We supply fitting workshops that build artificial legs from modules. We need a range of four left legs: one below-knee (A), two above-knee (B and C) and one for wearers who have lost the leg at the hip (D).

1. Volume: 500 sets of four a year.
2. Wearers: up to 125 kg on A, 150 on B, 125 on C and 100 on D.
3. Modules join by the trade's pyramid joint (R25 dome, four M8 set screws), 34 mm shin tubes, 30 mm thigh tube and four M6 on a 36 mm square. Each pyramid joint must align by 5 degrees every way.
4. Knee centres stand 500 mm (B), 530 (C) and 520 (D) above the floor, within 5. Feet fit shoes 280 x 105 mm inside.
5. Knees bend 120 degrees on B, for kneeling, and 110 on C and D.
6. The wearer swings the leg. Down stairs, each knee must resist 1 N m per kg of wearer up to 90 degrees of bend, and change from free to firm within 0.15 s.
7. One charge lasts 40 hours. If power fails, the knee goes firm by itself.
8. D's hip bends 115 degrees for sitting. Seated, the wearer can turn the lower leg aside by hand; it locks on return.
9. A's socket is held by half an atmosphere of suction, kept up by walking, without a battery. Its shin twists 8 degrees each way against a cushion.
10. The foot springs back from 2.5 times body weight on its ball. The legs go to ISO 10328 testing.
11. The set weighs at most 17 kg.
12. Use is outdoors, -10 to 40 C, in rain and sweat.
13. Sockets follow the wearer's cast.

The maker is a machine shop that also casts and moulds. It lays no carbon fibre and sends castings out for heat treatment.

The designer's answer:

## What the legs have to carry

The heaviest wearer, on B, weighs 1,472 N. A stumble at 2.5 times that puts 3,680 N on the ball of the foot, 126 mm ahead of the ankle: 464 N m at the ankle. On stairs B's knee needs 150 N m, C's 125 and D's 100.

All three knees share one damper, sized for B. The frames, heads, covers, charging and tube lengths differ.

## Choices weighed at the limits

| Choice | Taken | Alternative | Why it loses |
|---|---|---|---|
| Knee resistance | oil damper with motor-turned valves | braking motor | 150 N m at 100 deg/s feeds back 260 W, or 70 A at 3.7 V, more than a small cell can take |
| | | friction disc in the knee head | two faces at 22 mm radius and friction 0.3 need 11 kN of clamping from a small battery |
| Foot spring | steel leaf, 7.94 mm | 7075 leaf | for the same margin on yield it is 12.8 mm thick and about 1.4 times as stiff |
| Hip | linkage | one hinge at the same place | at 115 degrees the top front edge of a thigh block this tall swings into the socket's front wall |

## A knee that resists without driving

The damper works on a pin 27 mm from the knee axis, 36 degrees above the rear. Its bore is 24 mm, its rod 10 and its stroke 44. A relief valve opens at 200 bar, so the damper pushes with 20 MPa x 452 mm2 = 9.05 kN.

| Bend | Lever, mm | Resistance, N m |
|---|---|---|
| 0 | 20 | 180 |
| 60 | 26 | 235 |
| 90 | 18 | 163 |
| 100 | 13.6 | 123 |

- **Trunnions.** Each takes 4.5 kN, about 2.8 mm from the pin's root: 255 MPa in an 8 mm pin of tempered 420. The frame's bosses are braced by 6 mm gussets. The wall there is estimated at 130 MPa against a yield of 165, still to be tested. Fatigue from daily stairs must be worked out first, and the wall thickened if it falls short.
- **Valves.** Each is a 6 mm rotary spool with opposed ports. Its gearmotor gives 0.03 N m, which overcomes 10 N of drag at the spool's surface. A quarter turn at 800 deg/s takes 0.11 s.
- **Reservoir.** The rod displaces 3.5 ml, which moves a 20 mm piston by 11 mm. Oil expansion from -15 to 80 C adds about 7.6 mm. The piston has 21.5 mm.
- **Extension stop.** B's knee stands 22 mm ahead of its ankle. A step at 1.2 times body weight gives 184 N m, or 7.3 kN at the stop pin. A full stumble gives 383 N m, or 15.2 kN, for which pin and bosses are yet to be calculated. A polyurethane bumper cushions the last degree, then the head lands on two steel rings.

## A steel foot inside a shoe

The forefoot leaf comes in three grades, for 100, 125 and 150 kg. At the root of the stiff grade, 6 x 3,680 x 110 / (43.1 x 7.94²) is 894 MPa, against about 1,300 for 42CrMo4 at 46 HRC. The 65 mm bend radius is just over eight thicknesses, as rolling needs. The heel spring sinks together with an 8 mm polyurethane pad.

The price is travel: a step bends the forefoot by an estimated 3.5 mm, which is firm.

Water that runs down the shin leaves the ankle block by a 4 mm hole. Below the shell's rim it would collect around the painted steel springs, and rust could break one in use. The hole's middle therefore lies 4 mm above the rim, and a 1.5 mm rubber collar on the rim closes each shell against the block: 4 - 2 - 1.5 leaves 0.5 mm between collar and hole. On C the water runs out under the ankle cover, which stands 1.5 mm above the collar.

## Tubes and pyramids

The shin tubes have 2 mm walls and a section modulus of 1,520 mm3: 464 N m gives 305 MPa, which 7075-T6 carries and 6061-T6 does not. Lengths are 162, 195 and 175 mm on B, C and D.

D's thigh tube is 7075-T6 too. A full stumble on a straight leg is 2,453 N x 126 mm = 309 N m, or 267 MPa in bending plus 14 in compression. That is the yield of 6061-T6; in 7075-T6 about 500 / 281 gives 1.8.

Most pyramids and their slim receivers are 420 stainless at 32 HRC, because 15 N m on an M8 set screw presses with 9.4 kN. The offset adapter's receiver and the hip's pyramid are each part of a 7075 body. If a sum shows that the screws strip the receiver's threads or dent the pyramid, these need steel inserts.

## Sitting down on leg D

A rear link with two hinges and a ball-ended front link fold the thigh to 130 degrees while the upper hinge turns 101. The hip damper's ring area is 204 mm2, so 200 bar gives 4.1 kN. With a 33 mm lever in extension that is 135 N m; at heel strike the lever is 13 mm and leaves 53. Two TPU springs start the swing, each pulling about 117 N.

Above the knee a rotor turns under a bronze ring. A sprung bolt locks it in one position, and a 5 mm press frees it.

## Suction from body weight on leg A

Weight lowers the housing over a shaft and enlarges a ring chamber of 48 mm outside and 36 inside: 4.75 ml in 6 mm. A polyurethane rod of 130 N/mm, preloaded by 4 mm, returns it. At 1,226 N the stroke is (1,226 - 520) / 130 = 5.4 mm; half an atmosphere of suction takes 0.3 mm off that. Two pins carry twist to a bronze ring between four elastomer buffers, 10 degrees each way.

## Pieces, materials and processes

| Family | Material | Process and what it asks |
|---|---|---|
| Foot springs | 42CrMo4 | laser-cut, rolled or bent, tempered, peened; even thickness |
| Pyramids except the hip's, separate receivers | stainless 420 | turned, flanks milled, tempered |
| Shin and thigh tubes | 7075-T6 | drawn tube, skimmed |
| Knee frames | A356 | sand-cast, T6, then bored; draft and a cored room |
| Knee heads, cylinders, most hip parts | 7075-T6 | milled; rounded inside corners |
| Hip front link | stainless 420 | milled, tempered, bores ground |
| Piston rods; knee shafts | stainless 420; 100Cr6 | turned, hardened or tempered, ground |
| Covers, board and cell cases | ASA, TPU, PA6 | injection-moulded; draft |
| Foot shells and collars | rubber | compression-moulded |
| Socket frames, inner sockets | PC; LDPE or PETG | vacuum-formed over the cast |
| Pelvic socket | PA6 | rotomoulded, then cut open |
| Heel pads, gaskets | rubber | die-cut |

Bought parts include needle bearings, lined bushes, spherical bearings, seals, oil valves, gearmotors, cells and screws.

## Power, leads and hose

Each knee has a 0.9 Ah cell. Over 40 hours that allows 22 mA; the electronics take 13. The other 9 mA pays for about 43,000 quarter turns of a valve (0.27 A for 0.11 s each).

If the cell drops out, a capacitor holds 0.4 J, and closing a valve takes 0.11 J. If a motor lead breaks, the board only beeps and a free knee stays free: the flexion spool needs a return that works without its motor.

The motor leads pass the trunnion in a slack loop, long enough to plug in with the damper outside the frame. The strain-gauge lead runs up inside the shin tube to a sealed plug. Leg A has only a suction hose and an exhaust hose.

## Building and servicing

1. Close each damper, evacuate it, fill it and shut the bleed screw.
2. Fit bearings, board, cell and stop pin in the frame, join the gauge plug and clamp the shin tube.
3. Pin the damper to the head, press in the pyramid, lower both into the frame, then fit the trunnions and knee shaft.
4. Build the hip, pump and rotation adapter.
5. Bond the collar round the ankle block from below, screw the springs to the block, stretch the shell over them and bond its rim to the collar.
6. Stack and align the leg, then tighten the set screws.

The dark knees' covers peel off their tape, and B's cap unclips. The hip cover pulls off to reach the needle valves. The foot's collar is peeled off the rim to reach the springs, and bonded again.

## Check against the brief

| Need | Verdict |
|---|---|
| 1 Volume | suits these processes except the pelvic socket's, see 13; not costed |
| 2, 10 Wearers, stumble, ISO 10328 | to be tested; on yield the forefoot leaf has 1.4 by the sum above and an estimated 1.25 at the edge of its bend, the heel spring an estimated 1.2, D's thigh tube 1.8; fatigue is not yet calculated |
| 3 Alignment | met: 5 asked, 5.6 degrees before the pyramid's corner touches the cup |
| 4 Knee height | met: 496, 529 and 520 mm, for 500, 530 and 520 within 5; B keeps 495.4 at 5 degrees of lean |
| 4 Shoe | met: about 252 x 95 mm in 280 x 105 |
| 5 Bend | met: 122, 125 and 125 degrees for 120, 110 and 110 |
| 6 Stairs | met by calculation at 200 bar: 163 N m at 90 degrees, the weakest point, for B's 150; its relief valve must be specified never to open below 185 bar; the frames' bosses are to be tested |
| 6 Change-over | 0.11 s plus a 0.02 s control cycle; to be timed |
| 7 Charge, power failure | to be tested; open for a broken motor lead |
| 8 Hip, turning aside | met: 130 degrees for 115; locks at one position |
| 9 Suction | to be tested |
| 9 Twist | met: 10 degrees for 8 |
| 11 Mass | planned at 13.1 kg, estimated at 15 as drawn; to be weighed |
| 12 Cold and heat | met for the oil's volume, which takes 18.6 of 21.5 mm; swing and charge at -10 C are to be tested |
| 12 Rain | to be tested: the foot's drain opens 0.5 mm above its collar; open for the joints' bare steel, see below |
| 13 Cast | met for the limb sockets, which are formed over it; missed by the pelvic one, which needs a mould made from each cast, 500 a year, not costed: it must be vacuum-formed over the cast too, its sheet and wall to be worked out |

Weak spots that stay open:

- **Deep bend.** Knee resistance keeps falling past 90 degrees and vanishes at 126. Beyond that point a firm damper resists straightening, and a wearer rising from kneeling can fall. A stop at 135 degrees would let B cross it by ten, as the bumper yields one more; B's stop stands at 122. C and D pass that point by half a degree at most, where the damper holds back under 3 N m; their stops must move to 124.
- **Heel strike on D.** The hip damper's lever has dropped from 33 to 13 mm there. The wearer pulls about 2.9 kN of its 4.1; if the hip yields too fast in trials, the front link needs a longer horn.
- **Water in the foot.** The collar bends with each step, and its tightness is to be tested. If it leaks, the shell must come off to dry, as rust could break a spring in use, and the collar needs a sealing lip.
- **Rust in the joints.** Knee shafts and hinge pins are bare 100Cr6, and the needle bearings have no seals. Rain and sweat call for seals and hardened stainless shafts and pins.

Open points, not yet in the model that follows:

- The pelvic socket's forming holds up D.
- The knees lack the flexion spool's return, the relief valve's lower limit, the stops at 124 degrees on C and D, and the joints' seals and stainless steel.

design.py (build123d, millimetres) builds the pieces and their assembly, and ends with product, the parts list, where each made piece names the folder of its shop programs. Part 1 of 5:

FILE: design.py
"""A range of four modular left legs: A below knee, B and C above knee, D hip level.

Within a leg the toes point to -Y, +X is the outer side and Z runs up the limb.
"""
import math
from bisect import bisect
from collections import namedtuple
from functools import cache
from itertools import accumulate

from build123d import *


UP, DOWN, OUT, IN, BACK, FRONT = (0, 0, 1), (0, 0, -1), (1, 0, 0), (-1, 0, 0), (0, 1, 0), (0, -1, 0)
STANDING = (Align.CENTER, Align.CENTER, Align.MIN)
HANGING = (Align.CENTER, Align.CENTER, Align.MAX)
FLIP = Rot(0, 180, 0)
EDGE = 0.5  # lead-in chamfer
DRAFT = 1  # degrees, on mouldings
BOND = 0.06  # play of a bonded or clamped round seat
RUN = 0.03  # play of a pin in its bush, off the pin
TIGHT, DRIVEN, PLUG_TIGHT, STEM_TIGHT = 0.03, 0.02, 0.025, 0.04  # interference of a bearing, a pin or bush, the riser's plug and a pyramid's stem
COARSE = {3: 0.5, 4: 0.7, 5: 0.8, 6: 1, 8: 1.25}
FINE, TAP_LEAD = 1, 1.6  # pitch of the large threads; pitches that a tap goes past its screw
POINT = 0.3  # length of a drill's point, in diameters
LEAD_L, LEAD_SLOPE = 1.5, 1 / 3  # lead-in of 18 degrees for an O-ring, to ISO 3601-2

# kind: drill, flat (flat floor), ream, tap, or lead (the lead-in of a bore); sink: diameter of a countersink
Bore = namedtuple("Bore", "at along d depth kind through sink pitch", defaults=("drill", False, 0, None))


def polar(r, angle):
    return r * math.cos(math.radians(angle)), r * math.sin(math.radians(angle))


def facing(at, way):
    """A place whose Z points along way."""
    return Plane(origin=at, z_dir=way).location


def outline(corners, plane=Plane.XY):
    """A sketch through corners (u, v); (u, v, r) is rounded by r, and (u, v, 0, r) is reached by an arc of radius r."""
    with BuildSketch(mode=Mode.PRIVATE) as sketch:
        with BuildLine():
            for a, b in zip((corners[-1], *corners), corners):
                RadiusArc(a[:2], b[:2], b[3]) if len(b) == 4 else Line(a[:2], b[:2])
        make_face()
        for u, v, radius in (c for c in corners if len(c) == 3):
            fillet(sketch.vertices().sort_by_distance((u, v, 0))[0], radius)
    return plane * sketch.sketch


def half_section(corners):
    """The sketch of a turned piece, through (radius, z)."""
    return outline(corners, Plane.XZ)


def side_view(corners):
    """A sketch through (y, z)."""
    return outline(corners, Plane.YZ)


def across(sketch, x0, x1, mode=Mode.ADD):
    """Extrudes a side view from x0 to x1."""
    extrude(Pos(x0, 0, 0) * sketch, abs(x1 - x0), dir=OUT if x1 > x0 else IN, mode=mode)


def upward(sketch, z0, z1, mode=Mode.ADD):
    """Extrudes a plan from z0 to z1."""
    extrude(Pos(0, 0, z0) * sketch, z1 - z0, dir=UP, mode=mode)


def drafted(corners, z0, z1, mode=Mode.ADD):
    """Extrudes a plan from z0 to z1, toward which it narrows by the draft."""
    face = (Pos(0, 0, z0) * outline(corners)).face()
    extrude(face if (face.normal_at().Z > 0) == (z1 > z0) else -face, abs(z1 - z0), taper=DRAFT, mode=mode)


def backward(corners, y0, y1, mode=Mode.ADD):
    """Extrudes a front view (x, z) from y0 to y1."""
    extrude(Pos(0, y0, 0) * outline(corners, Plane.XZ), y1 - y0, dir=BACK, mode=mode)


def oblong(u0, u1, v0, v1, radius=0):
    return [(u, v, radius)[:3 if radius else 2] for u, v in ((u0, v0), (u1, v0), (u1, v1), (u0, v1))]


def mirrored(half):
    """An outline from its outer half."""
    return half + [(-x, *rest) for x, *rest in half[::-1]]


def groove(r, z, root, width):
    """Corners of a groove in a half section, for z rising."""
    return [(r, z - width / 2), (root, z - width / 2), (root, z + width / 2), (r, z + width / 2)]


def pitch_of(bore):
    return bore.pitch or COARSE.get(bore.d, FINE)


def pilot_of(bore):
    """Diameter and depth of the hole that is drilled before tap or reamer."""
    if bore.kind == "tap":
        return round(bore.d - pitch_of(bore) + 0.01, 1), bore.depth + (0 if bore.through else 2 * pitch_of(bore))
    if bore.kind == "ream":
        return round(bore.d - (0.2 if bore.d <= 13 else 0.5), 1), bore.depth + (0 if bore.through else 0.6)
    return bore.d, bore.depth


def flat_floored(bore):
    return bore.kind == "flat" or bore.d >= 9.9 and not bore.through


def cut_bores(bores):
    """Cuts holes into the part that is being built."""
    for b in bores:
        d, depth = pilot_of(b)
        mouth = [(0, 0), (b.sink / 2, 0), (b.d / 2, (b.sink - b.d) / 2)] if b.sink else [(0, 0), (b.d / 2, 0)]
        if b.kind == "lead":
            mouth = [(0, 0), (b.d / 2 + b.depth * LEAD_SLOPE, 0)]
        pilot = [(d / 2, b.depth), (d / 2, depth)] if depth > b.depth else []
        tip = depth + (0 if b.through or flat_floored(b) else POINT * d)
        shape = Face(Wire.make_polygon([(r, 0, z) for r, z in mouth + [(b.d / 2, b.depth)] + pilot + [(0, tip)]]))
        add(facing(b.at, b.along) * Solid.revolve(shape, 360, Axis.Z), mode=Mode.SUBTRACT)


# A sawn slit in the plane x = 0: the saw's centre runs from start to end, as (y, z)
Slit = namedtuple("Slit", "start end saw width", defaults=(63, 1.5))


def cut_slit(slit):
    with BuildSketch(Plane.YZ, mode=Mode.PRIVATE) as swept:
        SlotCenterPoint((Vector(slit.start) + Vector(slit.end)) / 2, slit.end, slit.saw)
    extrude(swept.sketch, slit.width / 2, both=True, mode=Mode.SUBTRACT)


# ---------------------------------------------------------------- sculpted bodies
def oval(x0, x1, y0, y1, n=2.2, mid=None, draft=0):
    """A closed outline, widest at y = mid. n: 2 an ellipse, 3 full; a pair if back and front differ."""
    x, half, mid, edges = (x0 + x1) / 2, (x1 - x0) / 2, (y0 + y1) / 2 if mid is None else mid, []
    turns = [k * math.pi / 400 for k in range(401)]
    for high, power in zip((y1 - mid, y0 - mid), n if isinstance(n, tuple) else (n, n)):
        lean = math.tan(math.radians(draft)) * abs(high)
        rise = [math.sin(t) ** (2 / power) if 0 < k < 400 else 0 for k, t in enumerate(turns)]
        fine = [Vector(x + (half - lean * r) * math.copysign(abs(math.cos(t)) ** (2 / power), math.cos(t)), mid + high * r) for t, r in zip(turns, rise)]
        run = [0, *accumulate((b - a).length for a, b in zip(fine, fine[1:]))]
        spots = [(bisect(run, s := run[-1] * k / 12) - 1, s) for k in range(1, 12)]
        points = [fine[0], *(fine[i] + (fine[i + 1] - fine[i]) * ((s - run[i]) / (run[i + 1] - run[i])) for i, s in spots), fine[-1]]
        ways = [Vector(-lean, way * high).normalized() * (run[-1] / 12) for way in (1, -1)]
        edges.append(Edge.make_spline(points, ways, parameters=list(range(13)), scale=False))
    return Wire(edges)


def even(rows, count=26):
    """Rows at even steps, on curves that pass through the given ones and never overshoot them."""
    steps = [math.hypot(b[0] - a[0], max(abs(v - u) for u, v in zip(a[1:5], b[1:5]))) for a, b in zip(rows, rows[1:])]
    rates = [[(v - u) / h for u, v in zip(a, b)] for a, b, h in zip(rows, rows[1:], steps)]
    slopes = [rates[0], *([2 * p * q / (p + q) if p * q > 0 else 0 for p, q in zip(a, b)] for a, b in zip(rates, rates[1:])), rates[-1]]
    out = []
    for i in range(count):
        s, k = i * sum(steps) / (count - 1), 0
        while k < len(steps) - 1 and s > steps[k]:
            s, k = s - steps[k], k + 1
        t, h = s / steps[k], steps[k]
        out.append([(1 + 2 * t) * (1 - t) ** 2 * a + t * (1 - t) ** 2 * h * p + t * t * (3 - 2 * t) * b + t * t * (t - 1) * h * q
                    for a, b, p, q in zip(rows[k], rows[k + 1], slopes[k], slopes[k + 1])])
    return out


def inset(rows, wall):
    """The rows that lie one wall further in."""
    near = [(rows[max(k - 1, 0)], rows[min(k + 1, len(rows) - 1)]) for k in range(len(rows))]
    return [(r[0], *(r[i] + wall * math.hypot(1, (b[i] - a[i]) / (b[0] - a[0])) * (1 if i % 2 else -1) for i in range(1, 5)), *r[5:]) for r, (a, b) in zip(rows, near)]


@cache
def body(rows, wall=0):
    """A smooth solid through rows (z, x0, x1, y0, y1); with wall, the room inside it."""
    return Solid.make_loft([Pos(0, 0, r[0]) * oval(*r[1:]) for r in inset(even(rows), wall)])


def brim_line(centre, heights, r):
    """A trim line, whose heights are evenly spaced round centre from +X."""
    return Edge.make_spline([Vector(*centre, z) + Vector(polar(r, 360 * k / len(heights))) for k, z in enumerate(heights)], periodic=True, parameters=list(range(len(heights) + 1)))


def above_brim(centre, heights, near, far):
    return Solid.extrude(Face.make_surface_from_curves(brim_line(centre, heights, near), brim_line(centre, heights, far)), (0, 0, 200))


def slab(z0, z1):
    return Solid.make_box(900, 900, z1 - z0, Plane((-450, -450, z0)))


# ---------------------------------------------------------------- standard parts
KEY = {4: 2, 5: 2.5, 6: 3, 8: 4}  # hexagon of a set screw
SEAT = {1: (0.8, 1.4), 1.5: (1.2, 2.1), 2: (1.65, 2.7)}  # O-ring cord: height when squeezed, width of its groove


def cut_hexagon(flats, top, depth):
    with BuildSketch(mode=Mode.PRIVATE) as hexagon:
        RegularPolygon(flats / 2, 6, major_radius=False)
    upward(hexagon.sketch, top - depth, top, Mode.SUBTRACT)


def screw_tip(d, length):
    return [(0, -length), (d / 2 - 0.6, -length), (d / 2, 0.6 - length)]


def make_set_screw(d, length):
    with BuildPart() as screw:
        revolve(half_section(screw_tip(d, length) + [(d / 2, 0), (0, 0)]))
        cut_hexagon(KEY[d], 0, 0.4 * length)
    return screw.part


def make_cap_screw(d, length, head, key):
    with BuildPart() as screw:
        revolve(half_section(screw_tip(d, length) + [(d / 2, 0), (head / 2, 0), (head / 2, d, 0.5), (0, d)]))
        cut_hexagon(key, d, 0.55 * d)
    return screw.part


def make_button_screw(d, length, head, key):
    with BuildPart() as screw:
        revolve(half_section(screw_tip(d, length) + [(d / 2, 0), (head / 2, 0), (head / 2, 0.08 * d), (0.6 * key, 0.55 * d, 0, -d), (0, 0.55 * d)]))
        cut_hexagon(key, 0.55 * d, 0.35 * d)
    return screw.part


def make_sunk_screw(d, length, key):
    with BuildPart() as screw:
        revolve(half_section(screw_tip(d, length) + [(d / 2, -0.62 * d), (1.12 * d, 0), (0, 0)]))
        cut_hexagon(key, 0, 0.45 * d)
    return screw.part


def make_sleeve(bore, d, length):
    """A plain bush, washer, ring or coil spring."""
    with BuildPart() as sleeve:
        revolve(half_section(oblong(bore / 2, d / 2, 0, length)))
    return sleeve.part


def make_pin(d, length, edge=0.3):
    with BuildPart() as pin:
        Cylinder(d / 2, length, align=STANDING)
        chamfer(pin.edges().filter_by(GeomType.CIRCLE), edge)
    return pin.part


def make_o_ring(bore, cord):
    with BuildPart() as ring:
        Torus((bore + cord) / 2, cord / 2)
    return ring.part


PIN_D, BUSH_D, BUSH_FLANGE, BUSH_L = 8, 10, 1, 4.5
PIVOT_D = PIN_D - RUN  # a ground pin that runs in the bushes
PIN_SEAT_D = PIVOT_D - TIGHT


def make_flanged_bush():
    with BuildPart() as bush:
        revolve(half_section([(PIN_D / 2, -BUSH_L), ((BUSH_D + DRIVEN) / 2, -BUSH_L), ((BUSH_D + DRIVEN) / 2, 0), (7.5, 0), (7.5, BUSH_FLANGE), (PIN_D / 2, BUSH_FLANGE)]))
    return bush.part


# ---------------------------------------------------------------- pyramid joints; origin in the floor of the pyramid's neck
# The modular prosthetic pyramid: four faces on a dome, gripped by four M8 set screws
# Pyramids and their slim receivers are 420 stainless, quenched and tempered to 32 HRC: 15 N m on the screws put 9.4 kN on each
DOME_R, DOME_D, PYRAMID_D, NECK, PYRAMID_H, FLANK, SHOULDER = 25, 36, 20, 12, 11, 14, 7
DECK_Z, SHAFT_D = 21, 12  # the knee's top, from its axis, and its shaft
STEM_D, STEM_L, STEM_HOLE_D = 20, 31, 13  # of a knee's pyramid: the knee shaft passes freely through it and keeps it captive
DOME_FLAT = 16.3  # at the back of its rim: it clears the rod's eye, and clocks the pyramid against a step of the head
DOME_DROP = math.sqrt(DOME_R ** 2 - (PYRAMID_D / 2) ** 2)
CUP_D, CUP_DEPTH, CUP_SEAT_D, GRIP_Z, GRIP_D, GRIP_L = 26.5, 13, 31, 6.5, 8, 12
TUBE_D, THIGH_D, TUBE_WALL, TUBE_Z = 34, 30, 2, 16
PLATE_W, PLATE_Z, PLATE_PITCH = 51, -10, 36  # four-hole plate: M6 on a 36 mm square
PLATE_PLAN = oblong(-PLATE_W / 2, PLATE_W / 2, -PLATE_W / 2, PLATE_W / 2, (PLATE_W - PLATE_PITCH) / 2)
PLATE_HOLES = [(x * PLATE_PITCH / 2, y * PLATE_PITCH / 2) for x in (-1, 1) for y in (-1, 1)]
DOUBLE_L, THIGH_L = 44, 122  # from neck to neck
SLEEVE_D, SLEEVE_TOP, RING_Z, RING_H = 33.5, 38, 24, 14
COLLAR_Z, PLUG_L, PLUG_BORE = 26, 45, 28  # the short adapter goes on as a plug that is bonded inside its tube
LUG_W = 16


def dome_z(d):
    return math.sqrt(DOME_R ** 2 - (d / 2) ** 2) - DOME_DROP


MOUTH = dome_z(CUP_SEAT_D)
CUP_SEAT = [(CUP_D / 2, dome_z(CUP_D)), (CUP_SEAT_D / 2, MOUTH, 0, DOME_R)]
GRIPS = [Rot(0, 0, 90 * k) * Pos(NECK / 2 + GRIP_Z * math.tan(math.radians(FLANK)), 0, GRIP_Z) * Rot(0, 90 + FLANK, 0) for k in range(4)]


def point(place, *at):
    return tuple((place * Pos(*at)).position)


def heading(place, way=UP):
    return tuple((place * Pos(*way)).position - place.position)


def aligned(forward, outward=0):
    """A receiver's place on its pyramid, tipped about the middle of the dome."""
    return Pos(0, 0, -DOME_DROP) * Rot(forward, outward, 0) * Pos(0, 0, DOME_DROP)


def grip_bores(place=Location(), reach=18):
    return [Bore(point(place * g, 0, 0, reach), heading(place * g, DOWN), GRIP_D, reach - 3, "tap", True) for g in GRIPS]


PYRAMID_TOP = [(DOME_D / 2, dome_z(DOME_D)), (PYRAMID_D / 2, 0, 0, -DOME_R), (PYRAMID_D / 2, PYRAMID_H - EDGE), (PYRAMID_D / 2 - EDGE, PYRAMID_H), (0, PYRAMID_H)]
STEM_R, STEM_END = (STEM_D + STEM_TIGHT) / 2, -SHOULDER - STEM_L
PYRAMID = [(0, STEM_END), (STEM_R - EDGE, STEM_END), (STEM_R, STEM_END + LEAD_L), (STEM_R, -SHOULDER), (DOME_D / 2, -SHOULDER), *PYRAMID_TOP]
PYRAMID_BORES = [Bore((0, 0, STEM_END), UP, 12, STEM_L - 5), Bore((STEM_R, 0, -SHOULDER - DECK_Z), IN, STEM_HOLE_D, 2 * STEM_R, through=True)]
PLATE_BLANK = [(0, PLATE_Z + 3), (11, PLATE_Z + 3, 2), (15, PLATE_Z), (34, PLATE_Z), (34, dome_z(DOME_D)), *PYRAMID_TOP]
PLATE_BORES = [Bore((x, y, dome_z(DOME_D)), DOWN, 6.6, 5, through=True, sink=13.44) for x, y in PLATE_HOLES]


def pyramid_at(neck):
    """Corners of a dome and pyramid that are one with their piece."""
    return [(r, z + neck, *more) for r, z, *more in PYRAMID_TOP]


def spanner_holes(pitch, z, along, d=2.5, depth=2):
    return [Bore((side * pitch / 2, 0, z), along, d, depth) for side in (1, -1)]


def cut_flanks(place=Location()):
    lean = (PYRAMID_H + 1) * math.tan(math.radians(FLANK))
    for k in range(4):
        flank = place * Rot(0, 0, 90 * k) * side_view([(NECK / 2, 0), (NECK, 0), (NECK, PYRAMID_H + 1), (NECK / 2 + lean, PYRAMID_H + 1)])
        extrude(flank, NECK, both=True, mode=Mode.SUBTRACT)


def make_pyramid():
    with BuildPart() as pyramid:
        revolve(half_section(PYRAMID))
        cut_flanks()
        backward(oblong(-DOME_D, DOME_D, -SHOULDER, 0), DOME_FLAT, DOME_D, Mode.SUBTRACT)
        cut_bores(PYRAMID_BORES)
    return pyramid.part


def make_pyramid_plate():
    with BuildPart() as plate:
        revolve(half_section(PLATE_BLANK))
        upward(outline(PLATE_PLAN), PLATE_Z, PYRAMID_H, Mode.INTERSECT)
        cut_flanks()
        cut_bores(PLATE_BORES)
    return plate.part


def tube_seat(d, top):
    r = (d + BOND) / 2
    return [(r + 0.4, top), (r, top - 0.4), (r, TUBE_Z), (CUP_D / 2, TUBE_Z)]


LONG_ADAPTER = [*CUP_SEAT, (17.5, MOUTH), (21, 10, 6), *groove(21, 17, 20.6, 0.9), (21, 21, 3), (19.6, 25), (18.3, 25, 0.8), (18.3, 45.6), (17.9, 46), *tube_seat(TUBE_D, 46)]
PLUG_R, PLUG_TOP = TUBE_D / 2 - TUBE_WALL - BOND, COLLAR_Z + PLUG_L
SHORT_ADAPTER = [*CUP_SEAT, (17.5, MOUTH), (20.5, 9, 6), *groove(20.5, 13, 20.1, 0.9), (20.5, 21), (18.5, COLLAR_Z), (PLUG_R - 0.3, COLLAR_Z, EDGE), (PLUG_R - 0.3, COLLAR_Z + 2), (PLUG_R, COLLAR_Z + 4),
                 (PLUG_R, PLUG_TOP - LEAD_L), (PLUG_R - 0.3, PLUG_TOP), (PLUG_BORE / 2, PLUG_TOP), (CUP_D / 2, COLLAR_Z + 4)]
CLAMP_ADAPTER = [*CUP_SEAT, (17, MOUTH), (19, 5, 6), (19, 12, 3), (17.5, 17), (17.5, RING_Z), (SLEEVE_D / 2, RING_Z), (SLEEVE_D / 2, SLEEVE_TOP - 0.4), (SLEEVE_D / 2 - 0.4, SLEEVE_TOP), *tube_seat(THIGH_D, SLEEVE_TOP)]
ADAPTER_SLIT = Slit((41, 70), (41, 36))
DOUBLE_HALF = [(17, MOUTH), (18.5, 4, 6), (18.5, 11, 4), (15.5, 17, 4)]
DOUBLE_END = Pos(0, 0, DOUBLE_L) * FLIP
DOUBLE_ADAPTER = [*CUP_SEAT, *DOUBLE_HALF, *[(r, DOUBLE_L - z, *more) for r, z, *more in DOUBLE_HALF[::-1]],
                  (CUP_SEAT_D / 2, DOUBLE_L - MOUTH), (CUP_D / 2, DOUBLE_L - dome_z(CUP_D), 0, DOME_R)]


def turned(corners, bores=()):
    with BuildPart() as piece:
        revolve(half_section(corners))
        cut_bores(bores)
    return piece.part


def make_long_tube_adapter():
    return turned(LONG_ADAPTER, grip_bores())


def make_short_tube_adapter():
    return turned(SHORT_ADAPTER, grip_bores())


def make_double_adapter():
    return turned(DOUBLE_ADAPTER, grip_bores() + grip_bores(DOUBLE_END))


def make_clamp_adapter():
    with BuildPart() as adapter:
        revolve(half_section(CLAMP_ADAPTER))
        cut_bores(grip_bores())
        cut_slit(ADAPTER_SLIT)
    return adapter.part


def pinch_bores(y, z):
    """An M5 screw across a slit."""
    return [Bore((LUG_W / 2, y, z), IN, 5.5, LUG_W / 2, "flat"), Bore((LUG_W / 2, y, z), IN, 5, LUG_W + 2, "tap", True)]


def ring_screw_y(bore):
    return bore / 2 + 7.5


def ring_slit(bore):
    return Slit((bore / 2 + 27, 50), (bore / 2 + 27, -10))


def lugged_plan(d, reach, blend=2.5):
    """A circle with a lug behind it."""
    with BuildSketch(mode=Mode.PRIVATE) as plan:
        Circle(d / 2)
        add(outline(oblong(-LUG_W / 2, LUG_W / 2, 0, reach, 2)))
        fillet(plan.vertices().filter_by(lambda v: abs(abs(v.X) - LUG_W / 2) < 0.01 and v.Y < d / 2), blend)
    return plan.sketch


def clamp_ring(bore):
    with BuildPart() as ring:
        upward(lugged_plan(bore + 6.5, ring_screw_y(bore) + 6), 0, RING_H)
        Cylinder((bore + BOND) / 2, RING_H, align=STANDING, mode=Mode.SUBTRACT)
        cut_bores(pinch_bores(ring_screw_y(bore), RING_H / 2))
        cut_slit(ring_slit(bore))
    return ring.part


def make_clamp_ring():
    return clamp_ring(SLEEVE_D)


SHIN = {"B": 390, "C": 423, "D": 413}  # from the foot's pyramid to the knee axis
TUBE_START, TUBE_END = {"B": TUBE_Z, "C": TUBE_Z, "D": COLLAR_Z}, -212  # from the foot's pyramid, and from the knee axis


def tube(d, length):
    r = d / 2
    return [(r - TUBE_WALL, 0), (r - EDGE, 0), (r, EDGE), (r, length - EDGE), (r - EDGE, length), (r - TUBE_WALL, length)]


SHIN_TUBE = {leg: tube(TUBE_D, SHIN[leg] + TUBE_END - TUBE_START[leg]) for leg in SHIN}
THIGH_TUBE = tube(THIGH_D, THIGH_L - 2 * TUBE_Z)


def make_long_shin_tube():
    return turned(SHIN_TUBE["C"])


def make_middle_shin_tube():
    return turned(SHIN_TUBE["D"])


def make_short_shin_tube():
    return turned(SHIN_TUBE["B"])


def make_thigh_tube():
    return turned(THIGH_TUBE)


# ---------------------------------------------------------------- offset rotation adapter of leg D; origin in the neck of the knee's pyramid
# The tooth of a sprung bolt lies half in the housing and half in the rotor's skirt. The button pushes it inside the skirt, and the shin turns freely.
OFFSET_Y, OFFSET_TOP, OFFSET_NECK, NOSE_TURN, NOSE_RISE = 7, 27.4, 33, -13, 13  # the nose points to the inner front, clear of the alignment screws
ROTOR_D, SKIRT_D, SKIRT_H, ROTOR_TOP, ROTOR_THREAD, ROTOR_PLAY = 42, 34, 3.4, 23, 44, 0.04
BOLT_Z, BOLT_D, BOLT_TOOTH, BOLT_NOTCH, NOTCH_FLOOR, BOLT_FLAT, BOLT_SCREW_AT, BOLT_SCREW_D = 17.2, 6.35, 4, 5.8, -1.2, 2, 13, 4
BUTTON_D, BUTTON_AT, BUTTON_L, BUTTON_STROKE, BUTTON_ROOM = 8.8, 25, 5.5, 5, 9
BUTTON_COIL = (0.6, 8.2, 2.5, 12.5)  # wire, outside, active coils, free length
BOLT = Pos(0, OFFSET_Y - SKIRT_D / 2, BOLT_Z) * Rot(90 - NOSE_RISE, 0, 0)
SQUARE = Rot(0, 0, -NOSE_TURN)  # of the pyramids, from the nose
BOWL = ((MOUTH, 0, 16.8), (3, 1.2, 19.6), (10, 4, 22.2), (17, 6.4, 24), (23, OFFSET_Y, 24.7), (OFFSET_TOP, OFFSET_Y, 24.3))  # z, y, radius
NOSE = ((0, -12, 12, -12, 5.5, 2.6), (7, -10, 10, -10.5, 6.3, 2.6), (14, -7.8, 7.8, -8.2, 7, 2.5), (20, -6.5, 6.5, -6.6, 6.4, 2.3), (BUTTON_AT + 0.5, -5.8, 5.8, -5.8, 5.8, 2))  # rows along the bolt
ROTOR_ROOM = [(ROTOR_THREAD / 2, OFFSET_TOP), (ROTOR_THREAD / 2, ROTOR_TOP - 2), ((ROTOR_THREAD - FINE) / 2, ROTOR_TOP - 2), ((ROTOR_THREAD - FINE) / 2, BOLT_Z), (0, BOLT_Z), (0, OFFSET_TOP)]
NOSE_TIP = point(BOLT, 0, 0, NOSE[-1][0])
OFFSET_BORES = [Bore(NOSE_TIP, heading(BOLT, DOWN), BUTTON_D + 0.2, NOSE[-1][0] - BUTTON_AT + BUTTON_ROOM, "flat"), Bore(NOSE_TIP, heading(BOLT, DOWN), BOLT_D, NOSE[-1][0] + BUTTON_STROKE + 0.5, "ream"),
                Bore(point(BOLT, 0, 8, BOLT_SCREW_AT), heading(BOLT, FRONT), BOLT_SCREW_D, 6.5, "tap", True), *grip_bores(SQUARE, 22)]
OFFSET_CUP = [(0, CUP_DEPTH - 1), (CUP_D / 2, CUP_DEPTH - 1), *CUP_SEAT, (0, MOUTH)]
ROTOR = [(0, ROTOR_TOP + 4.5), (7, ROTOR_TOP + 4.5), (12, ROTOR_TOP + 1), (SKIRT_D / 2, BOLT_Z + SKIRT_H), (SKIRT_D / 2, BOLT_Z), (ROTOR_D / 2 - 0.3, BOLT_Z), (ROTOR_D / 2, BOLT_Z + 0.3), (ROTOR_D / 2, ROTOR_TOP), (DOME_D / 2, ROTOR_TOP),
         *pyramid_at(OFFSET_NECK)]
ROTOR_RING = [(DOME_D / 2 + 0.06, ROTOR_TOP + 0.6), (DOME_D / 2 + 0.6, ROTOR_TOP + ROTOR_PLAY), (ROTOR_THREAD / 2 - EDGE, ROTOR_TOP + ROTOR_PLAY), (ROTOR_THREAD / 2, ROTOR_TOP + EDGE),
              (ROTOR_THREAD / 2, OFFSET_TOP), (DOME_D / 2 + 0.06, OFFSET_TOP)]
GATE = SQUARE.inverse() * Pos(0, -OFFSET_Y) * BOLT  # the bolt's place in the rotor
ROTOR_RING_BORES = spanner_holes(39.5, OFFSET_TOP, DOWN, 1.7, 2.5)
LOCK_BOLT = [(0, 0), ((BOLT_D - RUN) / 2 - 0.3, 0), ((BOLT_D - RUN) / 2, 0.3), ((BOLT_D - RUN) / 2, BUTTON_AT), (BUTTON_D / 2, BUTTON_AT), (BUTTON_D / 2, BUTTON_AT + BUTTON_L, 1.5), (0, BUTTON_AT + BUTTON_L)]


def make_offset_adapter():
    with BuildPart() as adapter:
        loft([Pos(0, y, z) * Face(Wire.make_circle(r)) for z, y, r in BOWL])
        add(BOLT * body(NOSE))
        fillet(adapter.edges(Select.NEW), 1.7)
        revolve(half_section(OFFSET_CUP), mode=Mode.SUBTRACT)
        revolve(Pos(0, OFFSET_Y) * half_section(ROTOR_ROOM), Axis((0, OFFSET_Y, 0), UP), mode=Mode.SUBTRACT)
        cut_bores(OFFSET_BORES)
    return adapter.part


def make_adapter_rotor():
    with BuildPart() as rotor:
        revolve(half_section(ROTOR))
        cut_flanks(Pos(0, 0, OFFSET_NECK))
        cut_bores([Bore(point(GATE, 0, 0, -1), heading(GATE), BOLT_D, 8, through=True)])
    return rotor.part


def make_rotor_ring():
    return turned(ROTOR_RING, ROTOR_RING_BORES)


def make_lock_bolt():
    with BuildPart() as bolt:
        revolve(half_section(LOCK_BOLT))
        across(side_view(oblong(NOTCH_FLOOR, BOLT_D, BOLT_TOOTH, BOLT_TOOTH + BOLT_NOTCH)), -BOLT_D, BOLT_D, Mode.SUBTRACT)  # the skirt passes here
        across(side_view(oblong(BOLT_FLAT, BOLT_D, BOLT_SCREW_AT - BOLT_SCREW_D / 2, BOLT_SCREW_AT + BOLT_SCREW_D / 2 + BUTTON_STROKE)), -BOLT_D, BOLT_D, Mode.SUBTRACT)  # for the stop screw
    return bolt.part


def make_button_spring():
    wire, outside = BUTTON_COIL[:2]
    return make_sleeve(outside - 2 * wire, outside, BUTTON_ROOM)


# ---------------------------------------------------------------- foot; origin on the floor under the ankle
ANKLE_Z = 107  # neck of the foot's pyramid
RIM_Z, SOLE, SHELL_WALL = 90, 2.8, 2.4
RIM_BEAD = ((82, -29.5, 31.5, -45.5, 50.5, 2.4), (RIM_Z, -29, 31, -42.5, 50, 2.4))
# Sections fan from the toes to the ankle: instep (y, z), sole or heel (y, z), x0, x1, widest at this share from the sole, fullness above and below
FOOT_ROWS = ((-173, 16, -173, 2, -23, 20, 0.45, 2.8, 3), (-158, 22, -158, -1, -30, 41, 0.42, 2.8, 3.6), (-138, 28, -138, -2, -34, 56, 0.38, 2.6, 4),
             (-116, 36, -112, -2, -36, 59, 0.32, 2.3, 4), (-92, 47, -74, -2, -33, 54, 0.26, 2, 4), (-70, 59, -30, -2, -30, 40, 0.28, 1.9, 4),
             (-56, 68, 16, -3, -31, 34, 0.3, 1.9, 3.8), (-49, 75, 54, 2, -32, 33, 0.32, 2, 3), (-46, 79, 62, 24, -32, 33, 0.4, 2.1, 2.4),
             (-43, 84, 55, 54, -29, 31, 0.46, 2.2, 2.3), (-41, 90, 49, 80, -28, 30, 0.5, 2.4, 2.4), (-41, 100, 49, 100, -28, 30, 0.5, 2.4, 2.4))
TOES = ((-15.5, -190, 27, 21, 1), (5.5, -189, 19.5, 19, 0), (21, -183, 18, 18, 1), (35, -174, 17, 17, 2), (47, -161, 16, 16, 3))  # x, tip, width, height, turned in
TOE_LENGTH, NAIL_START, NAIL_SHARE, NAIL_DEPTH = 56, 3, (0.52, 0.58), 0.7  # a nail's width and length go by its toe's width
TOE_SHAPE = ((0, 0.25, 0.25), (1.5, 0.55, 0.5), (5, 0.85, 0.74), (12, 1, 0.9), (24, 0.97, 1.04), (38, 0.93, 1.16), (TOE_LENGTH, 0.6, 1))  # from the tip: share of width and height
FOOT_COLLAR_T = 1.5  # rubber on the shell's rim, under the ankle block's drain
# Two shot-peened leaves of 42CrMo4 at 46 HRC hang under the ankle block
# The forefoot spring widens with its lever and is graded by the wearer's mass. Both leaves spring back from a jump or a stumble
WEARER_KG = {"A": 125, "B": 150, "C": 125, "D": 100}
ROOT_W = {100: 33, 125: 37, 150: 44}  # by kg, where it leaves the ankle block
NECK_W = {100: 13, 125: 16, 150: 19}  # by kg, in its bend
LEAF_T, LEAF_TAIL_W, BALL_W, BALL_Y, SPRING_TIP = 7.94, 35, 36, -126, -140
SPRING_BEND_Y, SPRING_R, SPRING_RISE = -119, 65, 36
SPRING_ROOT, SPRING_SHANK = 78, 111  # along its straight part
SPRING_TOP = SOLE + LEAF_T
BLOCK_SCREW_X, BLOCK_SCREW_S, BLOCK_THREAD_L = 7.5, 101, 14.5
SHANK = Pos(0, SPRING_BEND_Y, SPRING_TOP + SPRING_R) * Rot(SPRING_RISE, 0, 0) * Pos(0, 0, -SPRING_R)  # the spring's upper face, where its bend ends
BLOCK_SCREWS = [SHANK * Pos(x, BLOCK_SCREW_S, 0) for x in (-BLOCK_SCREW_X, BLOCK_SCREW_X)]
HEEL_T, HEEL_W, HEEL_R, HEEL_KNEE_S, HEEL_BEND_Y, HEEL_TIP, HEEL_CORNERS = 4.76, 40, 12, 69, 10, 41, (12, 16)
HEEL_PAD_T, HEEL_PAD = 8, oblong(-13, 13, 17.5, 38.5, 9)  # microcellular polyurethane; pad and heel spring sink together
HEEL_Z = SOLE + HEEL_PAD_T
# Ribs in the shell: the forefoot spring's tip goes under the one, and the heel spring clicks under the other
TOE_RIB = [(-170, 0), (SPRING_TIP, 0), (SPRING_TIP, SPRING_TOP), (SPRING_TIP + 8, SPRING_TOP), (SPRING_TIP + 22, 40), (-170, 40)]
HEEL_CATCH = [(HEEL_TIP, 0), (70, 0), (70, 52), (HEEL_TIP - 4, HEEL_Z + HEEL_T + 2), (HEEL_TIP - 4, HEEL_Z + HEEL_T), (HEEL_TIP, HEEL_Z + HEEL_T)]
SHELL_RIB_X = 3
SIDE_RIBS = ((BALL_W / 2, BALL_Y - 5, SPRING_TOP), (HEEL_W / 2, HEEL_BEND_Y + 8, HEEL_Z + HEEL_T))  # from x, at y, up to z; they hold the springs sideways


@cache
def foot_last(wall=0):
    sections = []
    for ty, tz, by, bz, x0, x1, share, above, below in even(FOOT_ROWS, 26)[bool(wall):]:
        length = math.hypot(ty - by, tz - bz)
        place = Pos(0, by, bz) * Rot(math.degrees(math.atan2(tz - bz, ty - by)), 0, 0)
        sections.append(place * oval(x0 + wall, x1 - wall, wall, length - wall, (above, below), share * length))
    return Solid.make_loft(sections)


def toe(x, tip, width, height, turned):
    rows = [(s, -w * width / 2, w * width / 2, -min(h, 0.94) * height / 2, (h - min(h, 0.94) / 2) * height, 2.3) for s, w, h in TOE_SHAPE]
    plain = Rot(0, 0, 180) * Rot(90, 0, 0) * Solid.make_loft([Pos(0, 0, r[0]) * oval(*r[1:]) for r in even(rows, 18)])
    wide, long = (share * width for share in NAIL_SHARE)
    with BuildPart(mode=Mode.PRIVATE) as one:
        add(plain)
        with BuildPart(mode=Mode.SUBTRACT):
            upward(outline(oblong(-wide / 2, wide / 2, NAIL_START, NAIL_START + long, 0.4 * wide)), 0, height)
            add(Pos(0, 0, -NAIL_DEPTH) * plain, mode=Mode.SUBTRACT)
    return Pos(x, tip, height / 2) * Rot(0, 0, -turned) * one.part


@cache
def foot_outside():
    with BuildPart(mode=Mode.PRIVATE) as foot:
        add(foot_last())
        for one in TOES:
            add(toe(*one))
        add(slab(0, RIM_BEAD[0][0]), mode=Mode.INTERSECT)
        loft([Face(Pos(0, 0, z) * oval(*row)) for z, *row in RIM_BEAD])
    return foot.part


@cache
def foot_room():
    with BuildPart(mode=Mode.PRIVATE) as room:
        add(foot_last(SHELL_WALL))
        add(slab(SOLE, RIM_Z), mode=Mode.INTERSECT)
        for rib in (TOE_RIB, HEEL_CATCH):
            for side in (1, -1):
                across(side_view(rib), side * SHELL_RIB_X, side * (SHELL_RIB_X + SHELL_WALL), Mode.SUBTRACT)
        for x, y, z in SIDE_RIBS:
            for side in (1, -1):
                backward([(side * x, 0), (side * (x + 16), 0), (side * (x + 4), z), (side * x, z)], y, y + SHELL_WALL, Mode.SUBTRACT)
    return room.part


@cache
def make_foot_shell():
    with BuildPart() as shell:
        add(foot_outside())
        add(foot_room(), mode=Mode.SUBTRACT)
    return shell.part


def make_foot_collar():
    """It closes the shell against the ankle block, and at the back against the slope under the block."""
    with BuildPart() as collar:
        extrude(Face(Pos(0, 0, RIM_Z) * oval(*RIM_BEAD[-1][1:])), FOOT_COLLAR_T, dir=UP)
        with BuildPart(mode=Mode.SUBTRACT):
            Cylinder((DOME_D + BOND) / 2, ANKLE_Z, align=STANDING)
            split(bisect_by=Plane(SHANK))
    return collar.part


def on_shank(s, off=0):
    """(y, z) at s along the straight part of the forefoot spring."""
    return point(SHANK, 0, s, off)[1:]


SPRING_HOLE_D = 8.5
SPRING_BORES = [Bore(point(at, 0, 0, 0), heading(at, DOWN), SPRING_HOLE_D, LEAF_T + HEEL_T, through=True) for at in BLOCK_SCREWS]
BLOCK_FOOT = on_shank(0)[1] - (on_shank(0)[0] + DOME_D / 2) * math.tan(math.radians(SPRING_RISE))
BLOCK_BLANK = [(0, BLOCK_FOOT - EDGE), (DOME_D / 2, BLOCK_FOOT - EDGE), *pyramid_at(ANKLE_Z)]
BLOCK_BORES = [Bore(point(at, 0, 0, 0), heading(at), 8, BLOCK_THREAD_L, "tap") for at in BLOCK_SCREWS]
DRAIN_D, DRAIN_Y, DRAIN_Z = 3, -11.3, 94  # water that has run down the shin leaves the receiver here, above the foot's collar
DRAIN_SPOT = Bore((0, DRAIN_Y, ANKLE_Z), DOWN, 4.8, 2.2, "flat")
BLOCK_DRAINS = [Bore((0, DRAIN_Y, ANKLE_Z), DOWN, DRAIN_D, ANKLE_Z - DRAIN_Z), Bore((0, -DOME_D / 2, DRAIN_Z), BACK, DRAIN_D + 1, DOME_D / 2 + DRAIN_Y + 2)]
COVER_TOP, COVER_BORE = ANKLE_Z - 7, DOME_D + 2 * BOND  # the bright skirt in the top of leg C's foot
ANKLE_COVER = [(COVER_BORE / 2, COVER_TOP), (COVER_BORE / 2, COVER_TOP - 4), (22, RIM_Z + 3), (23.5, RIM_Z + 3), (23.5, RIM_Z + 5, 3), (19, COVER_TOP)]  # the drain's water runs out under it
HEEL_LINE = [on_shank(SPRING_SHANK, -LEAF_T), on_shank(HEEL_KNEE_S, -LEAF_T), (HEEL_BEND_Y, HEEL_Z), (HEEL_TIP, HEEL_Z)]  # the heel spring's outer face


def ball_half(kg):
    return [(BALL_W / 2, SPRING_TIP, 8), (BALL_W / 2, BALL_Y, 5), (NECK_W[kg] / 2, SPRING_BEND_Y)]


def shank_half(kg):
    return [(NECK_W[kg] / 2, 0), (ROOT_W[kg] / 2, SPRING_ROOT, 40), (LEAF_TAIL_W / 2, SPRING_SHANK, 8)]


def forefoot_spring(kg):
    with BuildPart() as spring:
        upward(outline(mirrored(ball_half(kg))), SOLE, SPRING_TOP)
        neck = Pos(0, SPRING_BEND_Y) * outline(oblong(-NECK_W[kg] / 2, NECK_W[kg] / 2, SOLE, SPRING_TOP), Plane.XZ)
        revolve(neck, Axis((0, SPRING_BEND_Y, SPRING_TOP + SPRING_R), OUT), SPRING_RISE)
        extrude(SHANK * outline(mirrored(shank_half(kg))), LEAF_T, dir=heading(SHANK, DOWN))
        cut_bores(SPRING_BORES)
    return spring.part


def make_soft_forefoot_spring():
    return forefoot_spring(100)


def make_forefoot_spring():
    return forefoot_spring(125)


def make_stiff_forefoot_spring():
    return forefoot_spring(150)


def make_heel_spring():
    with BuildPart() as spring:
        with BuildSketch(Plane.YZ):
            with BuildLine():
                FilletPolyline(*HEEL_LINE, radius=HEEL_R + HEEL_T)
                offset(amount=HEEL_T, side=Side.LEFT)
            make_face()
        extrude(amount=HEEL_W / 2, both=True)
        for end, radius in zip((HEEL_LINE[0], HEEL_LINE[-1]), HEEL_CORNERS):
            fillet(spring.edges().filter_by(lambda e: abs(e.length - HEEL_T) < 0.01).sort_by_distance((0, *end))[:2], radius)
        cut_bores(SPRING_BORES)
    return spring.part


def make_heel_pad():
    with BuildPart() as pad:
        upward(outline(HEEL_PAD), SOLE, HEEL_Z)
    return pad.part


def make_ankle_block():
    with BuildPart() as block:
        revolve(half_section(BLOCK_BLANK))
        cut_flanks(Pos(0, 0, ANKLE_Z))
        split(bisect_by=Plane(SHANK))
        cut_bores([*BLOCK_BORES, DRAIN_SPOT, *BLOCK_DRAINS])
    return block.part


def make_ankle_cover():
    return turned(ANKLE_COVER)


# ---------------------------------------------------------------- knee; origin on its axis
FLEXION = {"B": 122, "C": 125, "D": 125}  # the damper's lever vanishes at 126
CRANK = polar(27, 36)
TRUNNION = (1, -168)
STOP = (-25, -3)  # stop pin
BUMPER_D, BUMPER_L, STOP_PIN_D, STOP_PIN_L, STOP_BOSS_X = 14, 18, 10, 55, 20
STOP_RING_D, STOP_RING_L = 13, 8  # the bumper cushions the last degree; then the head lands on a steel ring at each side of it
BEARING_D, WASHER_SEAT_D, WASHER_SEAT_L = 16, 15.9, 0.7
HEAD_X, HUB_X, HUB_D, HEAD_R, FORK_X, FORK_FLOOR, EYE_FLOOR, FORK_STEP = 18.5, 20.5, 22, 28, 6.2, 13, 14.4, 8

CHEEK_IN, CHEEK_OUT, FRAME_TOP, FRAME_WALL = 21.6, 32.5, 17, 3.5
PAD_X, PAD_Y, PAD_Z, PAD_W, PAD_L = 26, 6, -94, 32, 62  # flats for board and cell
TRUNNION_IN, TRUNNION_OUT, TRUNNION_THREAD = 18.5, 25.5, 12
GUSSET_W, GUSSET = 6, ((TRUNNION_IN, -8), (23, -25), (29, -25), (29, 33), (TRUNNION_IN, 8))  # (x, z from the trunnion): it braces each boss against its overhung pin
CHEEK_FOOT = -12
CHEEK_PLAN = [(CHEEK_OUT - 6.5, -36), (CHEEK_OUT, -10), (CHEEK_OUT, 25)]  # (x, y): the cheeks turn in toward the nose
# Frames: z, front, back, half width, fullness
DARK_ROWS = ((-205, -23.5, 24, 23.5, 2.05), (-168, -26, 35, 27.5, 2.5), (-120, -28.5, 45, 31.5, 2.5), (-85, -31, 50, 32.5, 2.5),
             (-50, -36, 46, 32, 2.4), (-20, -42, 40, 31.5, 2.4), (2, -45, 38, 31, 2.4), (26, -42, 36, 30, 2.4))
LIGHT_ROWS = ((-256, -22, 22, 22, 2.05), (-210, -23, 24, 23, 2.1), (-168, -29, 35, 28, 2.5), (-120, -35, 46, 32, 2.5), (-85, -38, 52, 33.5, 2.5),
              (-45, -39, 44, 31.5, 2.5), (-20, -41, 40, 31, 2.7), (26, -41, 36, 30.5, 2.7))
DARK_FOOT, SPIGOT_D, SPIGOT_TOP, FRAME_FLOOR, CLAMP_FOOT, CLAMP_D = DARK_ROWS[0][0], 40, -201, -192, -254, 44
FLOOR_SCREWS, LEAD_HOLE_D = [polar(11.5, a) for a in range(45, 360, 90)], 14  # four M6 draw the clamp's spigot against the dark frame's floor
GILLS, GILL_W, GILL_DEPTH = (((6, -70), (36, -96)), ((8, -63), (30, -82)), ((11, -90), (11, -93)), ((17, -94), (17, -101)), ((23, -99), (23, -111)), ((30, -104), (26, -140))), 2.5, 0.8  # in the light frame's sides
CLAMP_SCREWS = [(26.5, -220), (26.5, -236)]
PINCHES = [b for y, z in CLAMP_SCREWS for b in (Bore((LUG_W / 2 + 6, y, z), IN, 9.5, 6, "flat"), *pinch_bores(y, z))]
CLAMP_LUG = [(10, -209), (23, -209), (32.5, -214), (32.5, -242), (23, -250), (10, -250)]
CLAMP_SLIT = Slit((44, -290), (44, -234))
CLAMP_RELIEF = 0.3  # under the frame's rim, so that only the spigot bears
DARK_CUTAWAY = ((-70, FRAME_TOP), (19, FRAME_TOP, 16), (19, -9, 20), (12, -28, 30), (14, -52, 25), (70, -120), (70, 50), (-70, 50))
LIGHT_CUTAWAY = ((-70, FRAME_TOP), (16, FRAME_TOP, 10), (16, -9, 20), (11, -28, 30), (13, -54, 25), (70, -132), (70, 50), (-70, 50))
CAP_D, CAP_TAIL_D, CAP_T = 30, 12, 3
CHARGE_Y, CHARGE_D = -34, 7
COIL = Pos(0, 44.5, -136) * Rot(-103, 0, 0)  # seat of leg B's charging coil
COIL_D, COIL_T, GROMMET_D = 22, 3, 5
KNEE_CAP_ROWS = tuple((z, -x, x, front, 60, n, 28, DRAFT) for z, front, x, n in ((-52, -42, 36.5, 3.9), (-30, -44, 37, 4.2), (-8, -48, 37, 4), (8, -48, 37, 4), (24, -43, 36.4, 4)))
KNEE_CAP_SIDE = ((-60, -26), (10, -46.5, 3), (11, -28, 30), (19, -6, 20), (20, DECK_Z, 2), (-60, DECK_Z - 1.4))
KNEE_CAP_WALL, KNEE_CAP_RIBS, KNEE_CAP_RIB_T = 2, (-5, 5), (2.1, 0.9)


@cache
def shin_body(rows, wall=0):
    """A frame's outside, drafted from its middle plane, or the room in it."""
    sections = inset(even([(z, front, back, -half, half, n) for z, front, back, half, n in rows], 18), wall)
    return Solid.make_loft([Pos(0, 0, r[0]) * Rot(0, 0, 90) * oval(*r[1:], draft=1.5) for r in sections])


def teardrop(grow=0):
    """The outline round the axis and the stop pin."""
    big, small, tail = CAP_D / 2 + grow, CAP_TAIL_D / 2 + grow, math.hypot(*STOP)
    with BuildSketch(mode=Mode.PRIVATE) as drop:
        Circle(big)
        SlotCenterPoint((tail / 2, 0), (tail, 0), 2 * small)
        fillet(drop.vertices().filter_by(lambda v: 1 < v.X < tail - 1), 14 - grow)
    return Plane.YZ * Rot(0, 0, math.degrees(math.atan2(STOP[1], STOP[0]))) * drop.sketch.face()


def sideways(side, x, y=0, z=0):
    """A place at one side of the middle plane, its Z pointing outward."""
    return Pos(side * x, y, z) * Rot(0, 90 * side, 0)


def beyond_cheek(side, off=0):
    return outline([(side * (x + off), y) for x, y in CHEEK_PLAN] + [(side * 45, 25), (side * 45, -36)])


def frame_outside(rows, stock=0):
    with BuildPart(mode=Mode.PRIVATE) as outside:
        add(shin_body(rows))
        for side in (1, -1):
            loft([Pos(side * 10, 0, 0) * teardrop(1.6), Pos(side * (CHEEK_OUT + 2), 0, 0) * teardrop(0.4)])
        for side in (1, -1):
            upward(beyond_cheek(side, stock), -22, 22, Mode.SUBTRACT)
        if rows == LIGHT_ROWS:
            extrude(side_view(CLAMP_LUG), LUG_W / 2 + 1, both=True, taper=3)
            with Locations(COIL):
                Cylinder(COIL_D / 2 + 1, 8, align=HANGING)
                if stock:
                    Cone(COIL_D / 2, 1, stock, align=STANDING)
            with BuildPart(mode=Mode.SUBTRACT):
                with BuildSketch(Plane.YZ):
                    for a, b in GILLS:
                        SlotCenterPoint((Vector(a) + Vector(b)) / 2, b, GILL_W)
                extrude(amount=40, both=True)
                add(shin_body(rows, GILL_DEPTH), mode=Mode.SUBTRACT)
    return outside.part


def core_radius(rows):
    return TUBE_D / 2 - 2.5 if rows == LIGHT_ROWS else LEAD_HOLE_D / 2 - 1.5


def frame_room(rows, stock=0):
    with BuildPart(mode=Mode.PRIVATE) as room:
        add(shin_body(rows, FRAME_WALL))
        add(slab(-300, FRAME_FLOOR), mode=Mode.SUBTRACT)
        with Locations((0, 0, FRAME_FLOOR)):
            Cylinder(core_radius(rows), FRAME_FLOOR - rows[0][0] + 20, align=HANGING)
        for side in (1, -1):
            across(side_view(oblong(-13, 24, CHEEK_FOOT, 40, 4)), side * (CHEEK_IN - stock), side * 40, Mode.SUBTRACT)
            across(side_view(oblong(PAD_Y - PAD_W, PAD_Y + PAD_W, PAD_Z - PAD_L / 2, PAD_Z + PAD_L / 2)), side * PAD_X, side * 40, Mode.SUBTRACT)
            with Locations(sideways(side, TRUNNION_IN, *TRUNNION)):
                Cone(9.5, 12, 10, align=STANDING, mode=Mode.SUBTRACT)
            backward([(side * x, TRUNNION[1] + z) for x, z in GUSSET], TRUNNION[0] - GUSSET_W / 2, TRUNNION[0] + GUSSET_W / 2, Mode.SUBTRACT)
            with Locations(sideways(side, STOP_BOSS_X, *STOP)):
                Cone(8.5, 9.5, 10, align=STANDING, mode=Mode.SUBTRACT)
    return room.part


def frame_bores(rows):
    bores = [Bore((CHEEK_OUT, 0, 0), IN, BEARING_D - TIGHT, 2 * CHEEK_OUT, "ream", True), Bore((CHEEK_OUT, *STOP), IN, STOP_PIN_D - DRIVEN, 2 * CHEEK_OUT, "ream", True)]
    for side in (1, -1):
        at, along = (side * 29, *TRUNNION), (-side, 0, 0)
        bores += [Bore(at, along, 16, 29 - TRUNNION_OUT, "flat"), Bore(at, along, TRUNNION_THREAD, 12, "tap", True), Bore((side * CHEEK_OUT, 0, 0), along, BEARING_D - TIGHT, 0.9, "lead")]
    foot = (0, 0, rows[0][0])
    if rows == DARK_ROWS:
        return bores + [Bore(foot, UP, SPIGOT_D, SPIGOT_TOP - DARK_FOOT, "flat"), Bore(foot, UP, SPIGOT_D, LEAD_L, "lead"), Bore(foot, UP, LEAD_HOLE_D, FRAME_FLOOR - DARK_FOOT + 1, "flat"),
                        *[Bore((x, y, SPIGOT_TOP), UP, 6, FRAME_FLOOR - SPIGOT_TOP, "tap", True) for x, y in FLOOR_SCREWS]]
    return bores + PINCHES + [Bore(foot, UP, TUBE_D + BOND, TUBE_END - foot[2], "flat"), Bore(point(COIL, 0, 0, 2), heading(COIL, DOWN), COIL_D + 2.5, 2, "flat"),
                              Bore(point(COIL, 0, 0, 0), heading(COIL, DOWN), GROMMET_D, 7, through=True)]


def knee_frame(rows, cutaway):
    with BuildPart() as frame:
        add(frame_outside(rows))
        add(frame_room(rows), mode=Mode.SUBTRACT)
        across(side_view(cutaway), -50, 50, Mode.SUBTRACT)
        cut_bores(frame_bores(rows))
        if rows == LIGHT_ROWS:
            cut_slit(CLAMP_SLIT)
    return frame.part


def make_dark_knee_frame():
    return knee_frame(DARK_ROWS, DARK_CUTAWAY)


def make_light_knee_frame():
    return knee_frame(LIGHT_ROWS, LIGHT_CUTAWAY)


FLOOR_SCREW_SEAT = TUBE_END + 6.2
CLAMP_BORES = [Bore((0, 0, CLAMP_FOOT), UP, TUBE_D + BOND, TUBE_END - CLAMP_FOOT, "flat"), Bore((0, 0, SPIGOT_TOP), DOWN, LEAD_HOLE_D, SPIGOT_TOP - TUBE_END + 1, "flat"), *PINCHES,
               *[Bore((x, y, SPIGOT_TOP), DOWN, 6.4, SPIGOT_TOP - FLOOR_SCREW_SEAT, through=True) for x, y in FLOOR_SCREWS],
               *[Bore((x, y, TUBE_END), UP, 10.5, FLOOR_SCREW_SEAT - TUBE_END, "flat") for x, y in FLOOR_SCREWS]]


def make_tube_clamp():
    with BuildPart() as clamp:
        upward(lugged_plan(CLAMP_D, CLAMP_LUG[2][0], 5.7), CLAMP_FOOT, DARK_FOOT - CLAMP_RELIEF)
        across(side_view([(-30, DARK_FOOT), (24, DARK_FOOT), (34, -215), (34, -241), (22.5, CLAMP_FOOT), (-30, CLAMP_FOOT)]), -30, 30, Mode.INTERSECT)
        with Locations((0, 0, SPIGOT_TOP)):
            Cylinder((SPIGOT_D - 2 * BOND) / 2, SPIGOT_TOP - DARK_FOOT + CLAMP_RELIEF, align=HANGING)
        cut_bores(CLAMP_BORES)
        cut_slit(CLAMP_SLIT)
    return clamp.part


HUB_END = HUB_X + WASHER_SEAT_L
HEAD_BORES = [Bore((HUB_END, 0, 0), IN, SHAFT_D, 2 * HUB_END, "ream", True), Bore((HEAD_X, *CRANK), IN, PIN_SEAT_D, 2 * HEAD_X, "ream", True),
              Bore((0, 0, DECK_Z), DOWN, STEM_D, STEM_L + 0.2, "ream"), Bore((0, 0, DECK_Z), DOWN, STEM_D, LEAD_L, "lead")]
TRACK_W, CRANK_LUG_R, DECK_STEP = 15.5, 7.5, DOME_FLAT + 0.1
SHAFT_SCREW_X, SHAFT_SCREW_SUNK = 14.3, 14  # a set screw from behind, on the shaft's flat
SHAFT_SCREW_BORES = [Bore((SHAFT_SCREW_X, HEAD_R, 0), FRONT, 4.2, SHAFT_SCREW_SUNK),
                     Bore((SHAFT_SCREW_X, HEAD_R - SHAFT_SCREW_SUNK, 0), FRONT, 4, HEAD_R - SHAFT_SCREW_SUNK - SHAFT_D / 2 + EDGE, "tap", True)]
